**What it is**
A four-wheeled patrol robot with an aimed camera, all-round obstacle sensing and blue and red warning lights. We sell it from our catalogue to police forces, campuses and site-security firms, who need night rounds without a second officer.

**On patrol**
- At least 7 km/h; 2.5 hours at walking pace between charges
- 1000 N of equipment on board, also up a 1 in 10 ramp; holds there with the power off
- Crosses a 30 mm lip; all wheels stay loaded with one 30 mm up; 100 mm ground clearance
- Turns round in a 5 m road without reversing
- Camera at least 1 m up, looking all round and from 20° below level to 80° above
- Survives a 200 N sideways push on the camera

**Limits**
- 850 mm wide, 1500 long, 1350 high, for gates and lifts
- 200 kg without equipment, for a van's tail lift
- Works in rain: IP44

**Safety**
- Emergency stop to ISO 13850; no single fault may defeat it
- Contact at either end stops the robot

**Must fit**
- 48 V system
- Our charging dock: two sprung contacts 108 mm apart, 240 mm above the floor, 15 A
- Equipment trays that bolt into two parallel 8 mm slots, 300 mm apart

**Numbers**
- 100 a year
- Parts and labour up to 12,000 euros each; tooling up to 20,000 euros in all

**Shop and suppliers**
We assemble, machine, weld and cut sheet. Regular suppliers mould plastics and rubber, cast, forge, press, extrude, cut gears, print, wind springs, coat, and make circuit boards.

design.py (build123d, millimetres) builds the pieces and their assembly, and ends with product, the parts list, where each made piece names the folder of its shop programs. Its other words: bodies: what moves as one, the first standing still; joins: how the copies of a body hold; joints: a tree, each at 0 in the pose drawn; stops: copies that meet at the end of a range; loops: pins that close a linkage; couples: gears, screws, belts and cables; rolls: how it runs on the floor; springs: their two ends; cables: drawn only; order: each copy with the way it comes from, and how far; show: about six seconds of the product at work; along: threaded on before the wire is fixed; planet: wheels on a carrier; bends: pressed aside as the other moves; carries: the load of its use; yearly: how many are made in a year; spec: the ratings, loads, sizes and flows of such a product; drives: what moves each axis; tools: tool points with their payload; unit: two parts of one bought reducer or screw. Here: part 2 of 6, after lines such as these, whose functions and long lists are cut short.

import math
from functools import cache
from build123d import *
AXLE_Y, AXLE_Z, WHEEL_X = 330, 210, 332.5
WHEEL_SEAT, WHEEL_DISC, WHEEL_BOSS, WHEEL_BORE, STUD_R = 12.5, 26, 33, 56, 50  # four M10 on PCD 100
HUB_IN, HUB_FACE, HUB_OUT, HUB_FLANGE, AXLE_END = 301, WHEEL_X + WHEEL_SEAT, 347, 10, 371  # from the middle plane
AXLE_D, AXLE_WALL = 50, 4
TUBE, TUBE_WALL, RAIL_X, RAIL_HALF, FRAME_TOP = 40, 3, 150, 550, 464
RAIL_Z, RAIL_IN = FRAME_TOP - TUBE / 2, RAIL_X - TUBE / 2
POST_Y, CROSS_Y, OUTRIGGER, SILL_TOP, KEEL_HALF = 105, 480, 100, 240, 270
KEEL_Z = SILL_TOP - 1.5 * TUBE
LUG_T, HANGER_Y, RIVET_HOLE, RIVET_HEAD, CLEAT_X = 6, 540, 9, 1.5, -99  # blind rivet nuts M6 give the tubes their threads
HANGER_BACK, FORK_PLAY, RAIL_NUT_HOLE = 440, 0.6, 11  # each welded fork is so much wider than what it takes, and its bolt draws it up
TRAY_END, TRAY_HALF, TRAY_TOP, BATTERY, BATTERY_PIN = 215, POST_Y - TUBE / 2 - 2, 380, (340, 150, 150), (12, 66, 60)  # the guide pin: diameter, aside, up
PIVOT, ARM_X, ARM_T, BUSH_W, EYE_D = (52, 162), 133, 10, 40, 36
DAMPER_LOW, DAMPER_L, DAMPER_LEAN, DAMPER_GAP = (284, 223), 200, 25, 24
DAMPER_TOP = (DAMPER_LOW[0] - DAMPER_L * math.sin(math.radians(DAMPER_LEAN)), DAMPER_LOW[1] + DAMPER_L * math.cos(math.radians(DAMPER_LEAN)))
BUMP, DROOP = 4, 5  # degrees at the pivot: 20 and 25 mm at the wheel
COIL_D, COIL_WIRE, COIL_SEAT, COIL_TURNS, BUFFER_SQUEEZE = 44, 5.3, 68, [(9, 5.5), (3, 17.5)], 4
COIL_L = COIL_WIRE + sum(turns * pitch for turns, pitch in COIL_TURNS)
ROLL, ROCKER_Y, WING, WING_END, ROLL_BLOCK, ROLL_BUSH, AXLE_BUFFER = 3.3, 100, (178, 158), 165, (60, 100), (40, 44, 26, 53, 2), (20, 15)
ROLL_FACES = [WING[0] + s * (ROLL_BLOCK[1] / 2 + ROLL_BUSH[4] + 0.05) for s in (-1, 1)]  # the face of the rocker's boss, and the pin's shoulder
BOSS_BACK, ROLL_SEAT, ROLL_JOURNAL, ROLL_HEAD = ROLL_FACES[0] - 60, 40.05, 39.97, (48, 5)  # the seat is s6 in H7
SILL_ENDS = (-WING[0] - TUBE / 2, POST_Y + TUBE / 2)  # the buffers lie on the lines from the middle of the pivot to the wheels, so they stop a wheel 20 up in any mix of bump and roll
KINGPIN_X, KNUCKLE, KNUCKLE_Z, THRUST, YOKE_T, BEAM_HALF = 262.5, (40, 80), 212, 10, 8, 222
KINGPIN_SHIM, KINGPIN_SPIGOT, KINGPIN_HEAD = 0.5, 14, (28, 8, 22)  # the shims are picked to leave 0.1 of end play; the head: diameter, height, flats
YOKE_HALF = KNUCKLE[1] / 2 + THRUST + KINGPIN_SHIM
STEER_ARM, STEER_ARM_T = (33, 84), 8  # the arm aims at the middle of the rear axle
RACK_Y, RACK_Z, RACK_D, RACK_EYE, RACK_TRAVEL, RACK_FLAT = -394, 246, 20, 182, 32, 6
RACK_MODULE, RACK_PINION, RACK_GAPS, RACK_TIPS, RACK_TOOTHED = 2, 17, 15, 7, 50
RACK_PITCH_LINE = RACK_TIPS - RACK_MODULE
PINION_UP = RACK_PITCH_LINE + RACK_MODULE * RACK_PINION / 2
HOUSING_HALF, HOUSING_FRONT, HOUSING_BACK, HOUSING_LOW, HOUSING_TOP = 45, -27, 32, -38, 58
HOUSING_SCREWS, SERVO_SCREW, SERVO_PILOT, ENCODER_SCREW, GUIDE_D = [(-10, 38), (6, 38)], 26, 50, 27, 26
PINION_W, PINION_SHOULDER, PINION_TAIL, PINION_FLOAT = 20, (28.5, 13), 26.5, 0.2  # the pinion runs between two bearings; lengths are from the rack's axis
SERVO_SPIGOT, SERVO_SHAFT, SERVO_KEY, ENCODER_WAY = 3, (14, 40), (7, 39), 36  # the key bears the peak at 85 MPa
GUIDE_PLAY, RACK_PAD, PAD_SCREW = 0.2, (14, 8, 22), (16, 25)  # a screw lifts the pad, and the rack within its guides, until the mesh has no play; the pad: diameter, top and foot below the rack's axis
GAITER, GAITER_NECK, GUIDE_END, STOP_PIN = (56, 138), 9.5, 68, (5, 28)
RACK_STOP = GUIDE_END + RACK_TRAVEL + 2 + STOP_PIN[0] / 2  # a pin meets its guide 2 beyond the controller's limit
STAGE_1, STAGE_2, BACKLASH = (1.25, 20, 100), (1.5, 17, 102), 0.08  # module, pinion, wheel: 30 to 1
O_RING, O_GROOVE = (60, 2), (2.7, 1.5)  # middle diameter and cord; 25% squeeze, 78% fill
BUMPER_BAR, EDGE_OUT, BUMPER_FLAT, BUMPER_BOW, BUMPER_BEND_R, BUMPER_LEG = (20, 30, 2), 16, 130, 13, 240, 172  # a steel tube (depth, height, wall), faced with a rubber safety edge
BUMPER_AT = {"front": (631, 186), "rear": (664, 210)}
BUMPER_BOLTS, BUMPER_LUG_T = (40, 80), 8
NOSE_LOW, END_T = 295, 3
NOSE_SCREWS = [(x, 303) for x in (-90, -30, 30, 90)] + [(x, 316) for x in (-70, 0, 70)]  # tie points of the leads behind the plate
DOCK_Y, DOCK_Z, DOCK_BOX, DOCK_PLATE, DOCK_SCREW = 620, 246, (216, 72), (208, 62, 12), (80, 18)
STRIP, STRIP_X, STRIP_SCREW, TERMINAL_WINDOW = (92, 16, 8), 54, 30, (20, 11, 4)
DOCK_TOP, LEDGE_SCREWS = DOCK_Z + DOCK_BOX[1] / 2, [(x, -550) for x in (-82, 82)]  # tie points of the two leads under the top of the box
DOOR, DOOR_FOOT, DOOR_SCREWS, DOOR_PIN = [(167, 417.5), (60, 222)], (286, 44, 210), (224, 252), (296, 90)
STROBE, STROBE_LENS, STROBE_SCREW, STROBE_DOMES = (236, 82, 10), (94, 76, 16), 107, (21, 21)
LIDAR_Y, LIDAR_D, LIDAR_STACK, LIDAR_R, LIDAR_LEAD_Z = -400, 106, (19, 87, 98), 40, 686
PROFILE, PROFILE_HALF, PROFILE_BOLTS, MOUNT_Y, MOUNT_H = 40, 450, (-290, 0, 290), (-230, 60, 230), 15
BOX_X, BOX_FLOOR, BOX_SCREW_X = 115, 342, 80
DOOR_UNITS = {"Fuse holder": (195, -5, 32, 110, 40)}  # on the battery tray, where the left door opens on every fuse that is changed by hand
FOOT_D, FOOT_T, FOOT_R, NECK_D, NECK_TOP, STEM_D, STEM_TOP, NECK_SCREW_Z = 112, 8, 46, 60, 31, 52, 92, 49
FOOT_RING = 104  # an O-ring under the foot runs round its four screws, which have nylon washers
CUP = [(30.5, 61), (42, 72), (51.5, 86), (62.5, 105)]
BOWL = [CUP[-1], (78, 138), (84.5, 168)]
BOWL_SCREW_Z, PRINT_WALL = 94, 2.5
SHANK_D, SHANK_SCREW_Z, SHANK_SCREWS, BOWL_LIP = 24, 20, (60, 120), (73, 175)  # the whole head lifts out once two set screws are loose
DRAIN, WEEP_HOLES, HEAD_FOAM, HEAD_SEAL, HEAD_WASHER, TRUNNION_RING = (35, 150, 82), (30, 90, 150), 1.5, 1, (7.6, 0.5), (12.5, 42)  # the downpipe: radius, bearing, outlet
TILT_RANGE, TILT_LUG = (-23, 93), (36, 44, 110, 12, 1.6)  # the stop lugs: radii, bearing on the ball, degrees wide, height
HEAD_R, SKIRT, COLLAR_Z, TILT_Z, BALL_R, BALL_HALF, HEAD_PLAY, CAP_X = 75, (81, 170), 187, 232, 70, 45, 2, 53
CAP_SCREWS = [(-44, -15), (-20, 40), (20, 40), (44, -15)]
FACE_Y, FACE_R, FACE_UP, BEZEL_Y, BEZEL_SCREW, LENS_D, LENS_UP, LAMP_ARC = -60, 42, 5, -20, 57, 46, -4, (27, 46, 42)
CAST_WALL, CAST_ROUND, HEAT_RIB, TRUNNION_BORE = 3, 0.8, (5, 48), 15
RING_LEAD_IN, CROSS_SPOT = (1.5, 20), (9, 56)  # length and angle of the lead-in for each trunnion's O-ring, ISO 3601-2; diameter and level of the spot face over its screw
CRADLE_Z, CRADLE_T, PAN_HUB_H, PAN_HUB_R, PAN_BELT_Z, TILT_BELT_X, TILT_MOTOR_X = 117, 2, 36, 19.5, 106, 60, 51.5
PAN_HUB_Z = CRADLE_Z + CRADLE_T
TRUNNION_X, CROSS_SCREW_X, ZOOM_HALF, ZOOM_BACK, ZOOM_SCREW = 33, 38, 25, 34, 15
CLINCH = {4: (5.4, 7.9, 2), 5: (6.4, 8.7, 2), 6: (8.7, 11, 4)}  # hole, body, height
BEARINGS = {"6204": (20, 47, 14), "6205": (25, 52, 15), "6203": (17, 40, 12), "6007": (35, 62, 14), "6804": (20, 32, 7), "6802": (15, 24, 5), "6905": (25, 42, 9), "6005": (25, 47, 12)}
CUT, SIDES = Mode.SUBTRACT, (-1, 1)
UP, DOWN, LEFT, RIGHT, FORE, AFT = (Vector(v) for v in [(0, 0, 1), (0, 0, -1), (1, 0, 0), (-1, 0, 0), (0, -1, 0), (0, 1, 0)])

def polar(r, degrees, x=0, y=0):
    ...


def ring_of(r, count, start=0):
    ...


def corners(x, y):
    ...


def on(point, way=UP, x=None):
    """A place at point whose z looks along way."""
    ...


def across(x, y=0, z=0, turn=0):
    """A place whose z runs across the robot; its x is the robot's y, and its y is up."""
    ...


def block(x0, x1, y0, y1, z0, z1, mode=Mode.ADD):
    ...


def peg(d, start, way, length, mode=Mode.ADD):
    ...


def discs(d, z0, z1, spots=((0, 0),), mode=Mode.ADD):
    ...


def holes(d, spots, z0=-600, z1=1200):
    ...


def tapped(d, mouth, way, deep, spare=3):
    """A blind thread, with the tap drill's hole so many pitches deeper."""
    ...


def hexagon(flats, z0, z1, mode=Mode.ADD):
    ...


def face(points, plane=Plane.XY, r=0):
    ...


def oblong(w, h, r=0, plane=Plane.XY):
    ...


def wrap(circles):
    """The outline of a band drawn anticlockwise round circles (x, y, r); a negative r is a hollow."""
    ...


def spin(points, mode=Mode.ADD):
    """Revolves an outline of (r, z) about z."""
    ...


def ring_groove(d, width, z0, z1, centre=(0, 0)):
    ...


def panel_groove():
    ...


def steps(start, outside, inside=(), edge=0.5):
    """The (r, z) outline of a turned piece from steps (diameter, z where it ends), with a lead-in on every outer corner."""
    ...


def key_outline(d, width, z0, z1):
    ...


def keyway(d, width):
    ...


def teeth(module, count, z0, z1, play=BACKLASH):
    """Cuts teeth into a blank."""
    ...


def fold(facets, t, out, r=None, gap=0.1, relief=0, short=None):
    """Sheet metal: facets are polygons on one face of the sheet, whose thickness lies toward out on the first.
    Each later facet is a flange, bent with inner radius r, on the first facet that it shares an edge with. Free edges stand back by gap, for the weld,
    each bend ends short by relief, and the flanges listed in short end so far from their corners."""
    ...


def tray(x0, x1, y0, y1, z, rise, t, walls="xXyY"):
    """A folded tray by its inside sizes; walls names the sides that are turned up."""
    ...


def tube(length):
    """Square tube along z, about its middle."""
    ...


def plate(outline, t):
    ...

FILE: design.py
@cache
def make_lidar_window():
    with BuildPart() as window:
        discs(LIDAR_D - 2, *LIDAR_STACK[:2])
    return window.part


@cache
def make_lidar_cap():
    with BuildPart() as cap:
        discs(LIDAR_D, *LIDAR_STACK[1:])
        fillet(cap.edges().sort_by(Axis.Z)[-1], 3)
    return cap.part


@cache
def make_strobe_base():
    with BuildPart() as base:
        extrude(oblong(*STROBE[:2], 4), STROBE[2], UP)
        holes(4.5, [(s * STROBE_SCREW, 0) for s in SIDES])
        panel_groove()
    return base.part


@cache
def make_strobe_lens():
    with BuildPart() as lens:
        extrude(oblong(*STROBE_LENS[:2], 9), STROBE_LENS[2], UP)
        fillet(lens.edges().group_by(Axis.Z)[-1], 4)
        with Locations((0, 0, STROBE_LENS[2] - 4.5)), GridLocations(*STROBE_DOMES, 4, 3):
            Sphere(8.5, rotation=(0, 0, 45))
    return lens.part


# ---------------------------------------------------------------- bumpers and dock contacts

def bumper_path():
    """Half of the bar's centre line: the flat's end, the bend's middle and end, and the tip."""
    bend = [polar(BUMPER_BEND_R, 90 - a, BUMPER_FLAT + 15, -BUMPER_BEND_R) for a in (0, BUMPER_BOW / 2, BUMPER_BOW)]
    return [*bend, polar(BUMPER_LEG - 15, -BUMPER_BOW, *bend[-1])]


def along_bumper(section):
    """Sweeps a section, whose x points away from the robot, from tip to tip."""
    right = bumper_path()
    left = [(-x, y) for x, y in right]
    path = Wire([Edge.make_line(left[3], left[2]), Edge.make_three_point_arc(*left[2::-1]), Edge.make_line(left[0], right[0]), Edge.make_three_point_arc(*right[:3]), Edge.make_line(*right[2:])])
    sweep(BUMPER_TIPS[0] * section, path)


def round_nosed(back, grow=0):
    """The bumper's section, from x = back to the crown of its safety edge."""
    r = BUMPER_BAR[1] / 2
    centre, r = BUMPER_BAR[0] / 2 + EDGE_OUT - r, r + grow
    return Face(Wire([*Wire.make_polygon([(centre, r), (back, r), (back, -r), (centre, -r)], close=False).edges(), Edge.make_three_point_arc((centre, -r), (centre + r, 0), (centre, r))]))


BUMPER_TIPS = [on((s * x, y, 0), (s * dx, dy, 0), (-s * dy, dx, 0)) for s in SIDES for (x, y), (dx, dy) in [(bumper_path()[-1], polar(1, -BUMPER_BOW))]]
EDGE_LEAD = (8, -14)  # the sleeve of the edge's lead: its hole, and where it ends


@cache
def make_bumper():
    """In a crash it gives way at 5 kN, before the frame does, and is exchanged."""
    deep, high, wall = BUMPER_BAR
    with BuildPart() as bar:
        along_bumper(Face(oblong(deep, high, wall + 1).outer_wire(), [oblong(deep - 2 * wall, high - 2 * wall, 1).outer_wire()]))
        peg(EDGE_LEAD[0], (0, -deep, 0), AFT, 2 * deep, CUT)
    return bar.part


@cache
def make_safety_edge():
    foot = BUMPER_BAR[0] / 2
    chamber = Wire([Edge.make_line((foot + 3, 11), (foot + 3, -11)), Edge.make_three_point_arc((foot + 3, -11), (foot + EDGE_OUT - 3, 0), (foot + 3, 11))])
    with BuildPart() as edge:
        along_bumper(Face(round_nosed(foot).outer_wire(), [chamber]))
        peg(EDGE_LEAD[0] - 0.2, (0, EDGE_LEAD[1], 0), AFT, foot + 1 - EDGE_LEAD[1])
    return edge.part


@cache
def make_bumper_cap():
    back = -BUMPER_BAR[0] / 2
    with BuildPart() as cap:
        extrude(Pos(0, 0, 4) * round_nosed(back - 2.5, 2.5), 22, DOWN)
        fillet(cap.edges().group_by(Axis.Z)[-1], 2)
        extrude(round_nosed(back + 0.3, -0.3), 18, DOWN, mode=CUT)
    return cap.part


@cache
def make_bumper_lug():
    root = -BUMPER_BAR[0] / 2 - 1
    with BuildPart() as lug:
        plate(wrap([(-BUMPER_BOLTS[1], 0, 14), (root, -13, 1), (root, 13, 1)]), BUMPER_LUG_T)
        holes(8, [(-y, 0) for y in BUMPER_BOLTS])
    return lug.part


DOCK_SCREWS, STRIP_SCREWS = corners(*DOCK_SCREW), [(a * STRIP_X + b * STRIP_SCREW, 0) for a in SIDES for b in SIDES]
TERMINALS = [(s * STRIP_X, 0) for s in SIDES]


@cache
def make_dock_box():
    w, h = DOCK_BOX[0] / 2 - 2, DOCK_BOX[1] / 2 - 2
    with BuildPart() as box:
        tray(-w, w, -h, h, -2, HANGER_Y - DOCK_Y + 2 - 0.2, 2, "xXY")
        extrude(oblong(190, 16, 7), 5, DOWN, mode=CUT)
        holes(CLINCH[5][0], DOCK_SCREWS, -3, 1)
        for x, y in LEDGE_SCREWS:
            peg(CLINCH[5][0], (x, h, -y - DOCK_Y), AFT, 2, CUT)
    return box.part


@cache
def make_dock_plate():
    with BuildPart() as insulator:
        extrude(oblong(*DOCK_PLATE[:2], 5), DOCK_PLATE[2], UP)
        holes(5.5, DOCK_SCREWS)
        holes(10, DOCK_SCREWS, DOCK_PLATE[2] - 5, DOCK_PLATE[2])
        holes(3.4, STRIP_SCREWS)
        extrude([Pos(*at) * oblong(*TERMINAL_WINDOW) for at in TERMINALS], DOCK_PLATE[2], UP, mode=CUT)  # each lead is screwed straight onto its brass
    return insulator.part


@cache
def make_dock_strip():
    with BuildPart() as strip:
        extrude(oblong(*STRIP[:2]), STRIP[2], UP)
        for x in (-STRIP_SCREW, 0, STRIP_SCREW):
            tapped(3, (x, 0, 0), UP, 5)
    return strip.part


TERMINAL_T, TERMINAL_END = 0.8, (6.5, 0, 11)


@cache
def make_ring_terminal():
    x, _, high = TERMINAL_END
    with BuildPart() as terminal:
        extrude(wrap([(0, 0, 3.5), (x, 0, 2)]), TERMINAL_T, UP)
        discs(4.4, 0, high, [(x, 0)])
        holes(3.2, [(0, 0)])
    return terminal.part


# ---------------------------------------------------------------- camera: outside

CUP_SLOPE = Vector(CUP[3][1] - CUP[2][1], 0, CUP[2][0] - CUP[3][0]).normalized()
cup_r = lambda z: CUP[2][0] + (CUP[3][0] - CUP[2][0]) * (z - CUP[2][1]) / (CUP[3][1] - CUP[2][1])
BOWL_SCREWS = [Rot(0, 0, a) * on(Vector(cup_r(BOWL_SCREW_Z), 0, BOWL_SCREW_Z) - CUP_SLOPE * 0.5, CUP_SLOPE) for a in (5, 125, 245)]
NECK_SCREWS = [Rot(0, 0, a) * on((CUP[0][0] - 0.7, 0, NECK_SCREW_Z), LEFT) for a in (0, 90, 180, 270)]


def bore_at(places, d, z0, z1):
    add([at * Solid.make_cylinder(d / 2, z1 - z0, Plane((0, 0, z0))) for at in places], mode=CUT)


@cache
def make_pedestal():
    with BuildPart() as pedestal:
        spin(steps(0, [(FOOT_D, FOOT_T), (NECK_D, NECK_TOP), (STEM_D, STEM_TOP)], [(SHANK_D, STEM_TOP)], 1))
        holes(6.6, ring_of(FOOT_R, 4))
        ring_groove(FOOT_RING, O_GROOVE[0], 0, O_GROOVE[1])
        for a in range(0, 360, 90):
            tapped(4, (*polar(STEM_D / 2, a), NECK_SCREW_Z), (*polar(-1, a), 0), 8)
        for a in SHANK_SCREWS:
            peg(6, (0, 0, SHANK_SCREW_Z), (*polar(1, a), 0), NECK_D, CUT)
    return pedestal.part


@cache
def make_camera_cup():
    with BuildPart() as cup:
        with BuildSketch(Plane.XZ):
            with BuildLine():
                ThreePointArc(*CUP[:3])
                Polyline(*CUP[2:], (CUP[3][0] - 3, CUP[3][1]), (CUP[2][0] - 3, CUP[2][1]), (39, 73), (STEM_D / 2 + 0.2, 64), (STEM_D / 2 + 0.2, NECK_TOP), (CUP[0][0], NECK_TOP), CUP[0])
            make_face()
        revolve(axis=Axis.Z)
        bore_at(NECK_SCREWS, 4.5, -6, 1)
        bore_at(NECK_SCREWS, 8.4, 0, 3)
        bore_at(BOWL_SCREWS, 3.4, -4, 1)
        bore_at(BOWL_SCREWS, 6.4, 0, 3)
        spin([(CUP[0][0] - 0.6, CUP[0][1] - 1), (CUP[0][0] + 0.2, CUP[0][1] - 1.8), (CUP[0][0] + 0.2, CUP[0][1] - 0.2)], CUT)  # the seam of the neck
        for a in WEEP_HOLES:
            peg(5, (*polar(STEM_D / 2, a), 67), (*polar(1, a), -0.3), 16, CUT)
    return cup.part


@cache
def make_camera_bowl():
    low, wall = CUP[2][1] + 1, PRINT_WALL + 0.3
    inside = [(r - wall, z) for r, z in [(BOWL[0][0] + 1.5, BOWL[0][1] + 3), *BOWL[1:]]]
    with BuildPart() as bowl:
        with BuildSketch(Plane.XZ):
            with BuildLine():
                ThreePointArc(*BOWL)
                Line(BOWL[2], inside[2])
                ThreePointArc(*inside)
                Polyline(inside[0], (cup_r(100) - 5.5, 100), (cup_r(low + 4) - 10.5, low + 4), (cup_r(low) - 10.5, low), (cup_r(low) - 3.1, low), (BOWL[0][0] - 3.1, BOWL[0][1]), BOWL[0])
            make_face()
        revolve(axis=Axis.Z)
        (lip_r, lip_top), (rim_r, rim) = BOWL_LIP, BOWL[2]
        spin([(lip_r, rim - 3), (rim_r - 1.5, rim - 3), (rim_r - 1.5, rim), (lip_r + 2, rim), (lip_r + 2, lip_top), (lip_r, lip_top)])  # stands up inside the head's skirt
        bore_at(BOWL_SCREWS, 4, -13, 0)
    return bowl.part


def head_body(wall=0):
    """The dome that the yoke and its arm covers are cut from."""
    r, (skirt, low) = HEAD_R - wall, SKIRT
    with BuildPart() as dome:
        with BuildSketch(Plane.XZ):
            with BuildLine():
                Polyline((0, TILT_Z + r), (0, low - wall), (skirt - wall, low - wall), (skirt - wall, low + 2), (r, low + 12), (r, TILT_Z))
                RadiusArc((r, TILT_Z), (0, TILT_Z + r), -r)
            make_face()
        revolve(axis=Axis.Z)
    return dome.part


def ball_body(r, half):
    with BuildPart() as ball:
        Sphere(r, rotation=(0, 90, 0))
        block(-half, half, -100, 100, -100, 100, Mode.INTERSECT)
    return ball.part


ARM_IN = BALL_HALF + HEAD_PLAY
CAP_PLACES = [on((CAP_X + 2, y, TILT_Z + z), LEFT) for y, z in CAP_SCREWS]
YOKE_SCREWS, CAP_FOOT = ring_of(PAN_HUB_R, 4, 25), COLLAR_Z - 3


def stop_lugs(x, z, bearing, high):
    """A lug with radial faces on each side; it grows outward from x, or inward if high is negative."""
    inner, outer, _, wide, _ = TILT_LUG
    outline = face([polar(r, bearing + s * wide / 2) for r, s in ((inner, -1), (outer, -1), (outer, 1), (inner, 1))])
    for s in SIDES:
        extrude(across(s * x, 0, z) * outline, high, LEFT * s)


@cache
def make_camera_yoke():
    socket, floor, upstand = BALL_R + HEAD_PLAY, PAN_HUB_Z + PAN_HUB_H, HEAD_R - PRINT_WALL - 0.3
    with BuildPart() as room:
        add(head_body(PRINT_WALL))
        block(-ARM_IN - PRINT_WALL, ARM_IN + PRINT_WALL, -100, 100, COLLAR_Z - PRINT_WALL, 400, CUT)
        ring_groove(2 * upstand, 4, CAP_FOOT - 3, CAP_FOOT + 7)
        for s in SIDES:
            peg(32, (s * ARM_IN, 0, TILT_Z), LEFT * s, 10, CUT)
            for y, z in CAP_SCREWS:
                peg(9, (s * ARM_IN, y, TILT_Z + z), LEFT * s, 10, CUT)
    with BuildPart() as covers:  # a lip stands up inside the foot of each arm cover
        for s in SIDES:
            block(s * CAP_X, s * 100, -100, 100, CAP_FOOT, 400)
        holes(2 * upstand, [(0, 0)], CAP_FOOT, CAP_FOOT + 7)
    with BuildPart() as yoke:
        add(head_body())
        add(room.part, mode=CUT)
        add(Pos(0, 0, TILT_Z) * ball_body(socket + PRINT_WALL, ARM_IN + PRINT_WALL))
        discs(46, floor, floor + 10)
        discs(11, floor, floor + 10, YOKE_SCREWS)
        block(-ARM_IN, ARM_IN, -100, 100, COLLAR_Z, 400, CUT)
        add(head_body() + Solid.make_cylinder(60, 60, Plane.XY.offset(floor)), mode=Mode.INTERSECT)
        add(covers.part, mode=CUT)
        for s in SIDES:
            peg(BEARINGS["6802"][1] + 0.4, (s * (CAP_X - 4.5), 0, TILT_Z), LEFT * s, 10, CUT)  # both sealed bearings are bonded in line on a mandrel
            bore_at([Rot(0, 0, 90 - 90 * s) * at for at in CAP_PLACES], 4, -7, 0)
        peg(21, (-60, 0, TILT_Z), LEFT, 120, CUT)
        # The socket drains by a downpipe, which ends in the cup, below all that is electric
        (reach, bearing, outlet), low = DRAIN, Vector(0, 0, TILT_Z - socket)
        fall = Vector(*polar(1, bearing), -0.055)
        knee = low + fall * reach
        peg(7, low + fall * 21, fall, reach - 21)
        discs(8, outlet, knee.Z + 5, [polar(reach, bearing)])
        add(Pos(0, 0, TILT_Z) * ball_body(socket, ARM_IN), mode=CUT)
        peg(4, low, fall, reach, CUT)
        holes(5, [polar(reach, bearing)], outlet, knee.Z + 3)
        holes(3.4, YOKE_SCREWS, floor, floor + 20)
        holes(HEAD_WASHER[0], YOKE_SCREWS, floor + 3, floor + 20)
        for s, end in zip(SIDES, TILT_RANGE):
            stop_lugs(ARM_IN, TILT_Z, TILT_LUG[2] - end - s * TILT_LUG[3], -TILT_LUG[4])
    return yoke.part


@cache
def make_arm_cover():
    with BuildPart() as room:
        add(head_body(PRINT_WALL))
        for y, z in CAP_SCREWS:
            peg(9, (CAP_X - 1, y, TILT_Z + z), LEFT, 30, CUT)
    with BuildPart() as cover:
        add(head_body())
        block(CAP_X + HEAD_SEAL, 100, -100, 100, CAP_FOOT + 0.4, 400, Mode.INTERSECT)
        add(room.part, mode=CUT)
        for y, z in CAP_SCREWS:  # pads set the squeeze of the seal
            peg(8, (CAP_X, y, TILT_Z + z), LEFT, HEAD_SEAL)
        bore_at(CAP_PLACES, 3.4, -3, 1)
        bore_at(CAP_PLACES, 6.2, 0, 20)
    return cover.part


@cache
def make_arm_seal():
    outer, inner = (math.sqrt(r ** 2 - CAP_X ** 2) for r in (HEAD_R - 0.4, HEAD_R - PRINT_WALL))
    with BuildPart() as seal:
        for r, mode in ((outer, Mode.ADD), (inner, CUT)):
            extrude(wrap([(0, 0, r), (0, -HEAD_R, r)]), HEAD_FOAM / 2, UP, both=True, mode=mode)
        block(-HEAD_R, HEAD_R, CAP_FOOT - TILT_Z, HEAD_R, -HEAD_FOAM, HEAD_FOAM, Mode.INTERSECT)
    return seal.part


BEZEL_SCREWS = [on((0, BEZEL_Y - 14, s * BEZEL_SCREW), FORE) for s in SIDES]
CROSS_SCREWS = [on((s * CROSS_SCREW_X, 10, 0), AFT) for s in SIDES]
TRUNNION_MOUTH = TRUNNION_BORE + 2 * RING_LEAD_IN[0] * math.tan(math.radians(RING_LEAD_IN[1]))
ZOOM_SCREWS = [on((s * ZOOM_SCREW, ZOOM_BACK + 3, LENS_UP), AFT) for s in SIDES]
FACE, SEAM = Plane((0, FACE_Y, LENS_UP), x_dir=LEFT, z_dir=FORE), Plane((0, BEZEL_Y - HEAD_SEAL / 2, 0), x_dir=LEFT, z_dir=FORE)


def seam_outline(width):
    """What lies inside a rim of this width, in the seam between ball and bezel."""
    with BuildSketch() as outline:
        Circle(math.sqrt(BALL_R ** 2 - SEAM.origin.Y ** 2) - width)
        Rectangle(2 * (BALL_HALF - width), 2 * BALL_R, mode=Mode.INTERSECT)
    return outline.face()


def seam_opening():
    """The rims of both halves pass inside the screws. Nothing behind them is wider, so the cores draw"""
    with BuildSketch() as opening:
        add(seam_outline(CAST_WALL + 0.5))
        add([wrap([(0, s * BEZEL_SCREW, 5.5), (0, s * BALL_R, 5.5)]) for s in SIDES], mode=CUT)
    return opening.face()


@cache
def make_bezel_seal():
    with BuildPart() as seal:
        plate(seam_outline(0.4), HEAD_FOAM)
        extrude([seam_opening()] + [wrap([(0, s * BEZEL_SCREW, 3.1), (0, s * BALL_R, 3.1)]) for s in SIDES], HEAD_FOAM, UP, both=True, mode=CUT)
    return seal.part


def eased(core, mouth):
    """Rounds the ridges of a hollow that opens at y = mouth: they are the casting's inside corners."""
    def is_ridge(edge):
        at = edge @ 0.5
        normals = [side.normal_at(at) for side in core.faces() if edge in side.edges()]
        return abs(at.Y - mouth) > 0.1 and normals[0].dot(normals[-1]) < 0.9 and not core.is_inside(at + (normals[0] - normals[-1]).normalized() * 0.2)
    return core.fillet(CAST_ROUND, core.edges().filter_by(is_ridge))


def ball_outside(stock=0):
    with BuildPart() as body:
        add(ball_body(BALL_R, BALL_HALF))
        block(-100, 100, -100, BEZEL_Y - stock, -100, 100, CUT)
        stop_lugs(BALL_HALF, 0, TILT_LUG[2], TILT_LUG[4])
    return body.part


def ball_room(stock=0):
    """The hollow of the casting; its rim and the ends of its ribs keep stock."""
    rib, high = HEAT_RIB
    with BuildPart() as room:
        extrude(Pos(0, HEAD_SEAL / 2 - stock) * (SEAM * seam_opening()), 2 * BALL_R, AFT)
        add(ball_body(BALL_R - CAST_WALL, BALL_HALF), mode=Mode.INTERSECT)
        for s in SIDES:
            extrude(across(s * TRUNNION_X) * wrap([(0, 0, 11), (BALL_R, 0, 11)]), 12, LEFT * s, mode=CUT)
            peg(12, (s * CROSS_SCREW_X, -4, 0), AFT, BALL_R, CUT)
            peg(12, (s * ZOOM_SCREW, ZOOM_BACK - stock, LENS_UP), AFT, BALL_R, CUT)
        with Locations((0, 0, LENS_UP)), GridLocations(ZOOM_SCREW, 1, 3, 1):
            block(-rib / 2, rib / 2, ZOOM_BACK - stock, BALL_R, -high / 2, high / 2, CUT)
    return eased(room.solid(), BEZEL_Y - stock)


@cache
def make_camera_ball():
    with BuildPart() as ball:
        add(ball_outside())
        add(ball_room(), mode=CUT)
        peg(TRUNNION_BORE, (-60, 0, 0), LEFT, 120, CUT)
        for s in SIDES:
            add(on((s * BALL_HALF, 0, 0), RIGHT * s) * Solid.make_cone(TRUNNION_MOUTH / 2, TRUNNION_BORE / 2, RING_LEAD_IN[0]), mode=CUT)
            peg(CROSS_SPOT[0], (s * CROSS_SCREW_X, CROSS_SPOT[1], 0), AFT, BALL_R, CUT)
        bore_at(CROSS_SCREWS + ZOOM_SCREWS, 3.4, -4, 1)
        bore_at(CROSS_SCREWS + ZOOM_SCREWS, HEAD_WASHER[0], 0, BALL_R)
        for s in SIDES:
            tapped(3, (0, BEZEL_Y, s * BEZEL_SCREW), AFT, 7)
        peg(4.2, (-BALL_HALF, 0, -30), LEFT, 1.6, CUT)  # home magnet
    return ball.part


def lamp_arc(grow=0, plane=FACE):
    inner, outer, half = LAMP_ARC[0] - grow, LAMP_ARC[1] + grow, LAMP_ARC[2] + 1.6 * grow
    with BuildSketch() as arc:
        with BuildLine():
            for r in (inner, outer):
                CenterArc((0, 0), r, 90 - half, 2 * half)
            for s in SIDES:
                Line(polar(inner, 90 + s * half), polar(outer, 90 + s * half))
        make_face()
    return plane * arc.face()


def hood(wall, back):
    """The bezel's body up to y = back, or with a wall its hollow."""
    with BuildPart() as body:
        add(ball_body(BALL_R - wall, 100))
        add(Solid.make_cone(FACE_R - wall, FACE_R + 12 - wall, 27, Plane((0, FACE_Y, FACE_UP), z_dir=AFT)))
        block(-BALL_HALF, BALL_HALF, FACE_Y + 4 * bool(wall), back, -100, 100, Mode.INTERSECT)
        if wall:
            extrude(SEAM * seam_opening(), BALL_R, FORE, both=True, mode=Mode.INTERSECT)
    return eased(body.solid(), back) if wall else body.part


def bezel_outside():
    with BuildPart() as body:
        add(hood(0, BEZEL_Y - HEAD_SEAL))
        for s in SIDES:  # pads set the squeeze of the seal
            peg(6, (0, BEZEL_Y, s * BEZEL_SCREW), FORE, HEAD_SEAL)
        for grow, deep in ((0.2, 2), (-2, 4)):
            peg(LENS_D + 2 * grow, FACE.origin, AFT, deep, CUT)
            extrude(lamp_arc(grow), deep, AFT, mode=CUT)
    return body.part


@cache
def make_camera_bezel():
    with BuildPart() as bezel:
        add(bezel_outside())
        add(hood(CAST_WALL, BEZEL_Y), mode=CUT)
        bore_at(BEZEL_SCREWS, 3.4, -15, 1)
        bore_at(BEZEL_SCREWS, 6.2, 0, 30)
    return bezel.part


@cache
def make_lens_window():
    with BuildPart() as window:
        discs(LENS_D, -2, 0)
    return window.part


@cache
def make_lamp_window():
    with BuildPart() as window:
        extrude(lamp_arc(0, Plane.XY), 2, DOWN)
    return window.part


# ---------------------------------------------------------------- frame: all of square tube and plate

@cache
def make_frame_rail():
    with BuildPart() as rail:
        tube(2 * RAIL_HALF)
        for y in PROFILE_BOLTS:
            peg(RAIL_NUT_HOLE, (0, 0, y), FORE, TUBE, CUT)
    return rail.part


@cache
def make_cross_tube():
    with BuildPart() as cross:
        tube(2 * RAIL_IN)
        for s in SIDES:
            peg(RIVET_HOLE, (0, 0, s * BOX_SCREW_X), LEFT, TUBE, CUT)
        peg(RIVET_HOLE, (0, 0, CLEAT_X), FORE, TUBE, CUT)
    return cross.part


@cache
def make_outrigger():
    with BuildPart() as outrigger:
        tube(OUTRIGGER)
    return outrigger.part


@cache
def make_post():
    with BuildPart() as post:
        tube(FRAME_TOP - TUBE - SILL_TOP)
        peg(RIVET_HOLE, (0, 0, 0), RIGHT, TUBE, CUT)  # a vent; on the right it then takes the battery's rivet nut
    return post.part


SILL_HOLE = -WING[0] - sum(SILL_ENDS) / 2


@cache
def make_sill():
    with BuildPart() as sill:
        tube(SILL_ENDS[1] - SILL_ENDS[0])
        peg(RIVET_HOLE, (0, 0, SILL_HOLE), AFT, TUBE, CUT)
    return sill.part


@cache
def make_keel():
    with BuildPart() as keel:
        tube(2 * KEEL_HALF)
        for x in DOOR_SCREWS:
            for s in SIDES:
                peg(RIVET_HOLE, (0, 0, s * x), FORE, TUBE, CUT)
    return keel.part


@cache
def make_dock_beam():
    with BuildPart() as beam:
        tube(2 * (RAIL_IN - LUG_T))
        peg(5, (0, 0, 0), FORE, TUBE, CUT)  # vent
    return beam.part


@cache
def make_rivet_nut():
    with BuildPart() as nut:
        spin(steps(-14, [(RIVET_HOLE, 0), (13, RIVET_HEAD)], [(6, -7.5), (7.2, RIVET_HEAD)], 0.3))
    return nut.part


RAIL_NUT_D = 8  # thread
RAIL_NUT_BODY = 10.9  # body diameter
RAIL_NUT_HEAD = 12  # head diameter
RAIL_NUT_HT = 0.6  # head thickness
RAIL_NUT_L = 17  # whole length before setting
RAIL_NUT_TL = 8  # threaded length, at the far end
RAIL_NUT_NECK = 9  # bore of the thin-walled neck


@cache
def make_rail_nut():
    with BuildPart() as nut:
        Cylinder(RAIL_NUT_HEAD / 2, RAIL_NUT_HT, align=(Align.CENTER, Align.CENTER, Align.MIN))
        Cylinder(RAIL_NUT_BODY / 2, RAIL_NUT_L - RAIL_NUT_HT, align=(Align.CENTER, Align.CENTER, Align.MAX))
        chamfer(nut.faces().sort_by(Axis.Z)[0].edges(), 0.4)
        with Locations((0, 0, (RAIL_NUT_HT - RAIL_NUT_L) / 2 - 0.3)):
            with PolarLocations(RAIL_NUT_BODY / 2, 24):  # straight knurl
                Box(0.3, 0.06 * RAIL_NUT_BODY, RAIL_NUT_L - RAIL_NUT_HT - 0.6, mode=Mode.SUBTRACT)
        Cylinder(RAIL_NUT_D / 2, 3 * RAIL_NUT_L, mode=Mode.SUBTRACT)
        with Locations((0, 0, RAIL_NUT_HT - RAIL_NUT_L + RAIL_NUT_TL)):  # the neck that folds
            Cylinder(RAIL_NUT_NECK / 2, RAIL_NUT_L, align=(Align.CENTER, Align.CENTER, Align.MIN), mode=Mode.SUBTRACT)
    return nut.part


@cache
def make_pivot_lug():
    y, z = PIVOT
    with BuildPart() as lug:
        plate(wrap([(-y, z, 22), (-8, z - 16, 12), (8, z - 16, 12), (y, z, 22), (TUBE / 2 + 6, z + 28, 4), (-TUBE / 2 - 6, z + 28, 4)]), LUG_T)
        block(-TUBE / 2 - 0.2, TUBE / 2 + 0.2, KEEL_Z - TUBE / 2, SILL_TOP, -LUG_T, LUG_T, CUT)
        holes(10.2, [(s * y, z) for s in SIDES])
    return lug.part


@cache
def make_damper_lug():
    rise = FRAME_TOP - TUBE - DAMPER_TOP[1]
    with BuildPart() as lug:
        plate(wrap([(0, 0, 14), (24, rise - 2, 2), (-24, rise - 2, 2)]), LUG_T)
        holes(8.5, [(0, 0)])
    return lug.part


def hanger(end):
    """Carries a bumper and an end plate; it is notched round the cross tube and welded to that and to the rail. The pair bears 19 kN."""
    (y, z), top = BUMPER_AT[end], FRAME_TOP - 6
    nose = y - BUMPER_BOLTS[0] + 16
    with BuildPart() as sheet:
        plate(face([(CROSS_Y + TUBE / 2, z - 20), (nose, z - 20), (nose, z + 16), (HANGER_Y, z + 22 + 40 * (end == "rear")), (HANGER_Y, top), (HANGER_BACK, top), (HANGER_BACK, FRAME_TOP - TUBE)], r=4), LUG_T)
        block(CROSS_Y - (TUBE + FORK_PLAY) / 2, CROSS_Y + (TUBE + FORK_PLAY) / 2, FRAME_TOP - TUBE, FRAME_TOP, -LUG_T, LUG_T, CUT)
        holes(9, [(y - d, z) for d in BUMPER_BOLTS])
    return sheet.part


@cache
def make_front_hanger():
    return hanger("front")


@cache
def make_rear_hanger():
    return hanger("rear")


END_PLATE = (2 * RAIL_IN - 6, FRAME_TOP - TUBE - NOSE_LOW)
ISOLATOR_AT = (90, -35)


@cache
def make_nose_plate():
    with BuildPart() as nose:
        extrude(oblong(*END_PLATE, 3), END_T, UP)
        holes(4, [(x, z - NOSE_LOW - END_PLATE[1] / 2) for x, z in NOSE_SCREWS])
    return nose.part


@cache
def make_tail_plate():
    with BuildPart() as tail:
        extrude(oblong(*END_PLATE, 3), END_T, UP)
        holes(22.3, [ISOLATOR_AT])
    return tail.part


@cache
def make_battery_tray():
    with BuildPart() as sheet:
        tray(-BATTERY[0] / 2, TRAY_END, -TRAY_HALF, TRAY_HALF, 2, TRAY_TOP - SILL_TOP, 2, "yY")
        holes(CLINCH[4][0], screws_of(DOOR_UNITS))
    return sheet.part


@cache
def make_battery_stop():
    """Its hole takes the pack's guide pin, which stands to one side, so that the pack goes in one way only."""
    d, aside, up = BATTERY_PIN
    with BuildPart() as stop:
        extrude(Pos(0, (up + 20) / 2) * oblong(2 * TRAY_HALF - 0.4, up + 20, 4), END_T, UP)
        holes(d + FORK_PLAY, [(aside, up)])
    return stop.part


# ---------------------------------------------------------------- suspension

@cache
def make_swing_arm():
    with BuildPart() as arm:
        plate(wrap([(*PIVOT, 26), (190, 170, 24), (AXLE_Y, AXLE_Z, 36), (*DAMPER_LOW, 16), (170, 250, -62)]), ARM_T)
        holes(EYE_D + 0.3, [PIVOT])
        holes(AXLE_D + 0.4, [(AXLE_Y, AXLE_Z)])
        holes(8.5, [DAMPER_LOW])
    return arm.part


def round_tube(y, z, *quarters):
    """Corners that leave 10 of plate round a square tube."""
    return [(y + a * TUBE / 2, z + b * TUBE / 2, ARM_T) for a, b in quarters]

@cache
def make_front_arm():
    with BuildPart() as arm:
        plate(wrap([*round_tube(*WING, (-1, 1), (-1, -1), (1, -1)), (AXLE_Y, AXLE_Z, 36), (*DAMPER_LOW, 16), (WING[0] + 25, WING[1] + 70, -40)]), ARM_T)
        extrude(Pos(*WING) * oblong(TUBE + 0.4, TUBE + 0.4, TUBE_WALL), ARM_T, UP, both=True, mode=CUT)
        holes(AXLE_D + 0.4, [(AXLE_Y, AXLE_Z)])
        holes(8.5, [DAMPER_LOW])
    return arm.part


@cache
def make_axle_wing():
    with BuildPart() as wing:
        tube(WING_END - ROLL_BLOCK[0] / 2)
    return wing.part


def bored_block(length, bore):
    with BuildPart() as housing:
        Box(ROLL_BLOCK[0], ROLL_BLOCK[0], length)
        holes(bore, [(0, 0)])
        chamfer(housing.edges().filter_by(GeomType.CIRCLE), 0.8)
    return housing.part


@cache
def make_roll_block():
    return bored_block(ROLL_BLOCK[1], ROLL_BUSH[1])


@cache
def make_rocker_boss():
    return bored_block(ROLL_FACES[0] - BOSS_BACK, ROLL_BUSH[0])


@cache
def make_roll_bush():
    bore, outside, length, flange, t = ROLL_BUSH
    with BuildPart() as bush:
        spin(steps(t - length, [(outside, 0), (flange, t)], [(bore + 0.03, t)]))
    return bush.part


@cache
def make_roll_pin():
    """Pressed through the boss from behind, up to its head: it has neither shoulder nor weld where it bends"""
    (root, shoulder), (head, high) = ROLL_FACES, ROLL_HEAD
    with BuildPart() as pin:
        spin(steps(BOSS_BACK - high, [(head, BOSS_BACK), (ROLL_SEAT, root), (ROLL_JOURNAL, shoulder), (16.8, shoulder + 2), (13, shoulder + 5.5), (16, shoulder + 27)]))
    return pin.part


@cache
def make_roll_washer():
    with BuildPart() as washer:
        spin(steps(0, [(50, 3)], [(17, 3)], 0))
    return washer.part


@cache
def make_rocker_tube():
    with BuildPart() as rocker:
        tube(ARM_X - (ARM_T + ROLL_BLOCK[0]) / 2)
        peg(5, (0, 0, 0), FORE, TUBE, CUT)  # vent
    return rocker.part


@cache
def make_rocker_cheek():
    with BuildPart() as cheek:
        plate(wrap([(*PIVOT, 28), *round_tube(ROCKER_Y, PIVOT[1], (1, -1), (1, 1))]), ARM_T)
        holes(EYE_D + 0.3, [PIVOT])
    return cheek.part


@cache
def make_axle_buffer():
    d, high = AXLE_BUFFER
    with BuildPart() as buffer:
        spin([(0, -18), (3, -18), (3, 0), (d / 2, 0), (d / 2, high - 2), (d / 2 - 2, high), (0, high)])
    return buffer.part


@cache
def make_axle_lug():
    with BuildPart() as lug:
        plate(wrap([(AXLE_Y, AXLE_Z, 34), (*DAMPER_LOW, 14)]), LUG_T)
        holes(AXLE_D + 0.4, [(AXLE_Y, AXLE_Z)])
        holes(8.5, [DAMPER_LOW])
    return lug.part


@cache
def make_arm_eye():
    with BuildPart() as eye:
        spin(steps(-17, [(EYE_D, 17)], [(28, 17)]))
    return eye.part


@cache
def make_pivot_bush():
    with BuildPart() as bush:
        spin(steps(-17, [(28.08, 17)], [(16.1, 17)]))
    return bush.part


@cache
def make_pivot_sleeve():
    with BuildPart() as sleeve:
        spin(steps(-BUSH_W / 2, [(16, BUSH_W / 2)], [(10.1, BUSH_W / 2)], 0.8))
    return sleeve.part


def damper_length(degrees):
    """Eye to eye with the arm swung up by so many degrees."""
    low = Vector(DAMPER_LOW) - Vector(PIVOT)
    return (Vector(PIVOT) + low.rotate(Axis.Z, degrees) - Vector(DAMPER_TOP)).length


DAMPER_IN, DAMPER_OUT, DAMPER_TUBE = DAMPER_L - damper_length(BUMP), damper_length(-DROOP) - DAMPER_L, 112


DAMPER_BALL, DAMPER_CUP = 18, COIL_SEAT + COIL_L - 24  # the eyes are spherical, and let the axle roll


def damper_eye(z):
    peg(24, (-6, 0, z), LEFT, 12)
    with Locations((0, 0, z)):
        Sphere(DAMPER_BALL / 2 + 0.03, rotation=(0, 90, 0), mode=CUT)


@cache
def make_damper_body():
    with BuildPart() as body:
        spin([(0, 10), (5, 10), (8, 14), (8, 24), (13, 30), (13, COIL_SEAT - 12), (20, COIL_SEAT - 12), (23, COIL_SEAT - 4), (23, COIL_SEAT), (13, COIL_SEAT), (13, DAMPER_TUBE), (5.05, DAMPER_TUBE),
              (5.05, DAMPER_TUBE - 6), (10, DAMPER_TUBE - 6), (10, 36), (0, 36)])
        damper_eye(0)
    return body.part


@cache
def make_damper_rod():
    piston, seat = DAMPER_TUBE - 6 - DAMPER_OUT, COIL_SEAT + COIL_L
    with BuildPart() as rod:
        spin([(0, piston - 10), (9.95, piston - 10), (9.95, piston), (5, piston), (5, DAMPER_CUP), (12, DAMPER_CUP), (13, seat), (22, seat), (22, seat + 2), (8, seat + 6),
              (8, DAMPER_L - 14), (5, DAMPER_L - 10), (0, DAMPER_L - 10)])
        damper_eye(DAMPER_L)
    return rod.part


@cache
def make_damper_buffer():
    tip = DAMPER_TUBE + DAMPER_IN - BUFFER_SQUEEZE
    with BuildPart() as buffer:
        spin([(5, tip), (9, tip), (12, tip + 10), (12, DAMPER_CUP), (5, DAMPER_CUP)])
    return buffer.part


@cache
def make_damper_sleeve():
    with BuildPart() as sleeve:
        spin(steps(-DAMPER_GAP / 2, [(12, DAMPER_GAP / 2)]))
        Sphere(DAMPER_BALL / 2)
        holes(8.1, [(0, 0)])
    return sleeve.part


@cache
def make_coil_spring():
    pitches = [pitch for turns, pitch in COIL_TURNS for _ in range(8 * turns)]
    points = [(*polar((COIL_D - COIL_WIRE) / 2, 45 * k), COIL_WIRE / 2 + sum(pitches[:k]) / 8) for k in range(len(pitches) + 1)]
    path = Edge.make_spline(points)
    with BuildPart() as spring:
        with BuildSketch(Plane(origin=path @ 0, z_dir=path % 0)):
            Circle(COIL_WIRE / 2)
        sweep(path=path, is_frenet=True)
    return spring.part


# ---------------------------------------------------------------- front axle and steering

@cache
def make_front_beam():
    with BuildPart() as beam:
        spin(steps(-BEAM_HALF, [(AXLE_D, BEAM_HALF)], [(AXLE_D - 2 * AXLE_WALL, BEAM_HALF)], 0))
    return beam.part


@cache
def make_axle_yoke():
    web, tip = BEAM_HALF + YOKE_T - KINGPIN_X, 24
    wall = [(web, y, z) for y, z in ((-30, -YOKE_HALF), (30, -YOKE_HALF), (30, YOKE_HALF), (-30, YOKE_HALF))]
    legs = [[(web, -30, z), (web, 30, z), (tip - 14, 30, z), (tip, 14, z), (tip, -14, z), (tip - 14, -30, z)] for z in (-YOKE_HALF, YOKE_HALF)]
    with BuildPart() as yoke:
        fold([wall, *legs], YOKE_T, RIGHT, r=10)
        holes(20, [(0, 0)], 0, 2 * YOKE_HALF)
        holes(KINGPIN_SPIGOT, [(0, 0)], -2 * YOKE_HALF, 0)
        peg(10, (web + 1, 0, 0), RIGHT, 20, CUT)  # vents the beam
    return yoke.part


@cache
def make_kingpin():
    """Its nut, at 40 N m, clamps the yoke's lower leg alone against the shoulder. The head stands clear of the upper leg, and has flats for a spanner."""
    top, (head, high, flats) = YOKE_HALF + YOKE_T, KINGPIN_HEAD
    with BuildPart() as pin:
        spin(steps(-top - 21, [(12, -top - 2), (9.4, -top + 1), (KINGPIN_SPIGOT - 0.03, -YOKE_HALF), (19.97, top + 1), (head, top + 1 + high)]))
        for s in SIDES:
            block(s * flats / 2, s * head, -head, head, top, top + 2 * high, CUT)
    return pin.part


@cache
def make_kingpin_shim():
    with BuildPart() as shim:
        spin(steps(0, [(28, KINGPIN_SHIM)], [(20, KINGPIN_SHIM)], 0))
    return shim.part


GREASE_NIPPLE_D = 6  # thread, major diameter
GREASE_NIPPLE_DEEP = 5.5  # length of the thread
GREASE_NIPPLE_AF = 7  # hexagon, across flats
GREASE_NIPPLE_BODY = 3  # height of the hexagon
GREASE_NIPPLE_ANGLE = 0  # the head's lean from the thread's axis
GREASE_NIPPLE_Z = 3  # height at which the head's axis leaves the thread's
GREASE_NIPPLE_OUT = 0  # along the head's axis to its foot
GREASE_NIPPLE_HEAD = 6.5  # diameter of the head's bead, which the coupler grips


@cache
def make_grease_nipple():
    lean = math.radians(GREASE_NIPPLE_ANGLE)
    along = (math.sin(lean), 0, math.cos(lean))
    with BuildPart() as nipple:
        Cylinder(GREASE_NIPPLE_D / 2, GREASE_NIPPLE_DEEP, align=(Align.CENTER, Align.CENTER, Align.MAX))
        chamfer(nipple.edges().group_by(Axis.Z)[0], 0.6)
        with BuildSketch():
            RegularPolygon(GREASE_NIPPLE_AF / 2, 6, major_radius=False, rotation=30)  # a flat faces +x
        extrude(amount=GREASE_NIPPLE_BODY)
        with BuildSketch(Plane(origin=(0, 0, GREASE_NIPPLE_Z), x_dir=(along[2], 0, -along[0]), z_dir=(0, -1, 0))):  # half the head
            f = GREASE_NIPPLE_OUT
            Polygon((0, 0), (3, 0), (3, f), (2.45, f + 1.4), (2.45, f + 2.8), (GREASE_NIPPLE_HEAD / 2, f + 3.8), (GREASE_NIPPLE_HEAD / 2, f + 4.9), (1.6, f + 7.5), (0, f + 7.5), align=None)
        revolve(axis=Axis((0, 0, GREASE_NIPPLE_Z), along))
        with Locations(Plane(origin=(0, 0, GREASE_NIPPLE_Z), x_dir=(along[2], 0, -along[0]), z_dir=along).offset(GREASE_NIPPLE_OUT + 7.5)):
            Cylinder(1, 1, mode=Mode.SUBTRACT)
            with Locations((0, 0, -0.9)):
                Sphere(0.9)  # the ball that closes it
        with Locations((0, 0, -GREASE_NIPPLE_DEEP)):
            Cylinder(1.25, GREASE_NIPPLE_DEEP + GREASE_NIPPLE_Z, align=(Align.CENTER, Align.CENTER, Align.MIN), mode=Mode.SUBTRACT)
    return nipple.part


@cache
def make_knuckle():
    side, tall = KNUCKLE
    with BuildPart() as knuckle:
        Box(side, side, tall)
        holes(23, [(0, 0)])
        peg(12, (0, 0, AXLE_Z - KNUCKLE_Z), LEFT, side, CUT)
        peg(6, (0, 0, 0), FORE, side, CUT)  # grease way
    return knuckle.part


@cache
def make_kingpin_bush():
    with BuildPart() as bush:
        spin(steps(0, [(23, 20)], [(20.03, 20)]))
    return bush.part


@cache
def make_thrust_race():
    with BuildPart() as race:
        spin(steps(0, [(35, 3)], [(20, 3)], 0.3))
    return race.part


@cache
def make_thrust_cage():
    with BuildPart() as cage:
        spin(steps(3, [(33, THRUST - 3), (35, THRUST)], [(21, THRUST)], 0.3))
    return cage.part


@cache
def make_stub_axle():
    root = KINGPIN_X + KNUCKLE[0] / 2
    with BuildPart() as stub:
        spin(steps(root - 6, [(11.9, root), (28, HUB_IN), (19.98, HUB_OUT - 3), (13, HUB_OUT + 0.5), (16, AXLE_END)]))
    return stub.part


@cache
def make_steering_arm():
    root, eye = -KNUCKLE[0] / 2, (STEER_ARM[0], -STEER_ARM[1])
    with BuildPart() as arm:
        plate(wrap([(-17, root - 1, 1), (*eye, 12), (17, root - 1, 1)]), STEER_ARM_T)
        holes(8, [eye])
    return arm.part


@cache
def make_front_hub():
    d, width = BEARINGS["6204"][1] - 0.01, BEARINGS["6204"][2]  # N7: the outer rings turn
    with BuildPart() as hub:
        spin(steps(HUB_IN - 2, [(60, HUB_FACE - HUB_FLANGE), (124, HUB_FACE), (WHEEL_BORE - 0.1, HUB_FACE + 8)], [(d, HUB_IN + width), (41, HUB_OUT - width), (d, HUB_FACE + 8)]))
        holes(10, ring_of(STUD_R, 4, 45))
    return hub.part


@cache
def make_hub_spacer():
    width = BEARINGS["6204"][2]
    with BuildPart() as spacer:
        spin(steps(HUB_IN + width, [(27, HUB_OUT - width)], [(20.2, HUB_OUT - width)]))
    return spacer.part


@cache
def make_rack_cheek():
    with BuildPart() as cheek:
        plate(wrap([(-AXLE_Y - RACK_Y, AXLE_Z - RACK_Z, 34), (*HOUSING_SCREWS[1], 11), (*HOUSING_SCREWS[0], 11), (0, 0, 23)]), LUG_T)
        holes(AXLE_D + 0.4, [(-AXLE_Y - RACK_Y, AXLE_Z - RACK_Z)])
        holes(GUIDE_D + 0.6, [(0, 0)])
        holes(6.6, HOUSING_SCREWS)
    return cheek.part


PINION_NOSE, PAD_THREAD = PINION_SHOULDER[1] + BEARINGS["6905"][2], 4 - HOUSING_LOW - RACK_PAD[2]
PINION_BORES = [(SERVO_PILOT, SERVO_SPIGOT + 0.5), (BEARINGS["6005"][1], HOUSING_BACK - PINION_SHOULDER[1] + PINION_FLOAT), (BEARINGS["6905"][1] - 0.02, HOUSING_BACK + PINION_NOSE),
                (ENCODER_WAY, HOUSING_BACK - HOUSING_FRONT + 1)]  # the nose bearing is pressed into N7, the other floats in H7


@cache
def make_rack_housing():
    with BuildPart() as housing:
        block(-HOUSING_HALF + 0.1, HOUSING_HALF - 0.1, HOUSING_FRONT, HOUSING_BACK, HOUSING_LOW, HOUSING_TOP)
        peg(GUIDE_D, (-HOUSING_HALF, 0, 0), LEFT, 2 * HOUSING_HALF, CUT)
        for d, deep in PINION_BORES:
            peg(d, (0, HOUSING_BACK, PINION_UP), FORE, deep, CUT)
        peg(RACK_PAD[0], (0, 0, 0), DOWN, -HOUSING_LOW, CUT)
        peg(PAD_SCREW[0], (0, 0, HOUSING_LOW), UP, PAD_THREAD, CUT)
        for x, z in corners(SERVO_SCREW, SERVO_SCREW):
            tapped(5, (x, HOUSING_BACK, PINION_UP + z), FORE, 11)
        for s in SIDES:
            tapped(4, (s * ENCODER_SCREW, HOUSING_FRONT, PINION_UP), AFT, 9)
            for y, z in HOUSING_SCREWS:
                tapped(6, (s * (HOUSING_HALF - 0.1), y, z), RIGHT * s, 12)
    return housing.part


@cache
def make_rack_guide():
    seat = HOUSING_HALF + LUG_T
    with BuildPart() as guide:
        spin(steps(22, [(GUIDE_D + 0.04, seat), (32, GAITER[0]), (28, GUIDE_END)], [(RACK_D + GUIDE_PLAY, GUIDE_END)]))
    return guide.part


def pad_blank():
    d, top, foot = RACK_PAD
    with BuildPart() as blank:
        spin(steps(-foot, [(d - 0.1, -top)], edge=0.3))
    return blank.part


@cache
def make_rack_pad():
    with BuildPart() as pad:
        add(pad_blank())
        peg(RACK_D + 0.06, (-RACK_D, 0, 0), LEFT, 2 * RACK_D, CUT)
    return pad.part


@cache
def make_rack():
    pitch, lean, m = math.pi * RACK_MODULE, math.tan(math.radians(20)), RACK_MODULE
    half = lambda rise: pitch / 4 + BACKLASH / 2 + rise * lean
    gap = [(s * half(rise), RACK_PITCH_LINE + rise) for s, rise in ((-1, -1.25 * m), (1, -1.25 * m), (1, 1.2 * m), (-1, 1.2 * m))]
    with BuildPart() as rack:
        peg(RACK_D, (-RACK_EYE - 10, 0, 0), LEFT, 2 * RACK_EYE + 20)
        block(-RACK_TOOTHED, RACK_TOOTHED, -RACK_D, RACK_D, RACK_TIPS, RACK_D, CUT)
        with GridLocations(pitch, 1, RACK_GAPS, 1):
            add(Solid.extrude(face(gap, Plane.XZ.offset(RACK_D)), AFT * 2 * RACK_D), mode=CUT)
        for s in SIDES:
            block(s * (RACK_EYE - 14), s * (RACK_EYE + 14), -RACK_D, RACK_D, -RACK_D, -RACK_FLAT, CUT)
        holes(8, [(s * RACK_EYE, 0) for s in SIDES])
        holes(STOP_PIN[0], [(s * RACK_STOP, 0) for s in SIDES])
    return rack.part


@cache
def make_stop_pin():
    d, length = STOP_PIN
    with BuildPart() as pin:
        spin(steps(-length / 2, [(d, length / 2)], [(d - 2, length / 2)], 0.3))
        block(0, d, -0.3, 0.3, -length, length, CUT)
    return pin.part


def gear(module, count, width, bore, key=0):
    """A spur gear on z = 0."""
    spin(steps(0, [(module * (count + 2), width)], [(bore, width)]))
    teeth(module, count, 0, width)
    if key:
        keyway(bore, key)


@cache
def make_steering_pinion():
    journal, (collar, shoulder), half = BEARINGS["6905"][0] + 0.01, PINION_SHOULDER, PINION_W / 2
    with BuildPart() as pinion:
        spin(steps(-PINION_TAIL, [(journal, -shoulder), (collar, -half), (RACK_MODULE * (RACK_PINION + 2), half), (collar, shoulder), (journal, PINION_NOSE)], [(SERVO_SHAFT[0] + 0.03, PINION_NOSE)]))
        teeth(RACK_MODULE, RACK_PINION, -half, half)
        keyway(SERVO_SHAFT[0], 5)
    return pinion.part


@cache
def make_pinion_spacer():
    """Under the servo's spigot, it shuts the floating bearing in."""
    _, d, width = BEARINGS["6005"]
    end = -PINION_SHOULDER[1] - width
    with BuildPart() as spacer:
        spin(steps(SERVO_SPIGOT + PINION_FLOAT - HOUSING_BACK, [(d - 0.2, end)], [(d - 6, end)], 0.3))
    return spacer.part


@cache
def make_servo_case():
    with BuildPart() as servo:
        extrude(oblong(64, 64, 5), 8, DOWN)
        spin(steps(-175, [(52, -150), (60, -72), (56, -66), (60, -8), (SERVO_PILOT - 0.04, SERVO_SPIGOT)]))
        holes(17.1, [(0, 0)], -20, SERVO_SPIGOT)
        block(-40, -25, -10, 10, -148, -122)
        holes(5.5, corners(SERVO_SCREW, SERVO_SCREW))
    return servo.part


@cache
def make_servo_shaft():
    d, end = SERVO_SHAFT
    with BuildPart() as shaft:
        spin(steps(-19.9, [(17, SERVO_SPIGOT + 2), (d, end)]))
        extrude(key_outline(d, 5, *SERVO_KEY), 5, LEFT)
        holes(5, [(0, 0)], end - 12.5, end)
    return shaft.part


@cache
def make_encoder_magnet():
    """Its stem is screwed into the servo's shaft, and reaches out of the pinion's bore."""
    tip = HOUSING_BACK - SERVO_SHAFT[1]
    with BuildPart() as carrier:
        discs(5, -10, 0)
        discs(12, 0, tip + PINION_NOSE + 0.5)
        hexagon(13, tip + PINION_NOSE + 0.5, tip - HOUSING_FRONT - 1)
    return carrier.part


@cache
def make_steering_encoder():
    with BuildPart() as encoder:
        extrude(wrap([(-ENCODER_SCREW, 0, 6), (0, 0.01, 23), (ENCODER_SCREW, 0, 6), (0, -0.01, 23)][::-1]), 4, UP)
        discs(42, 4, 14)
        holes(4.5, [(s * ENCODER_SCREW, 0) for s in SIDES])
    return encoder.part


@cache
def make_gaiter():
    start, end, lip = GUIDE_END, GAITER[1] - GAITER_NECK, GAITER[1] - 2
    crests = [20, 21, 22, 23, 24, 25, 26, 27, 26]
    pitch = (end - start) / len(crests)
    folds = [p for k, r in enumerate(crests) for p in ((r - 5, start + k * pitch + 1), (r, start + (k + 0.55) * pitch))]
    outside = [(16, GAITER[0]), (16, start + 0.5), (17, start + 2), *folds[1:], (12, end), (12, lip), (14, lip), (14, GAITER[1])]
    inside = [(13.8, GAITER[0]), (13.8, start + 1.2), (15, start + 2.6), *[(r - 2, z) for r, z in folds[1:]], (RACK_D / 2 - 0.3, end - 0.6), (RACK_D / 2 - 0.3, GAITER[1])]
    with BuildPart() as gaiter:
        spin(outside + inside[::-1])
    return gaiter.part


def ear_clip(d):
    with BuildPart() as clip:
        discs(d + 1.2, 0, 7)
        block(d / 2 - 1, d / 2 + 4, -3.5, 3.5, 0, 7)
        holes(d - 0.2, [(0, 0)])
        block(0, d / 2 + 3.3, -2.8, 2.8, 0, 7, CUT)
    return clip.part


@cache
def make_gaiter_clip():
    return ear_clip(32)


@cache
def make_gaiter_end_clip():
    return ear_clip(24)


ROD_END_H, ROD_END_BALL = 36, 15.88  # female rod end M8
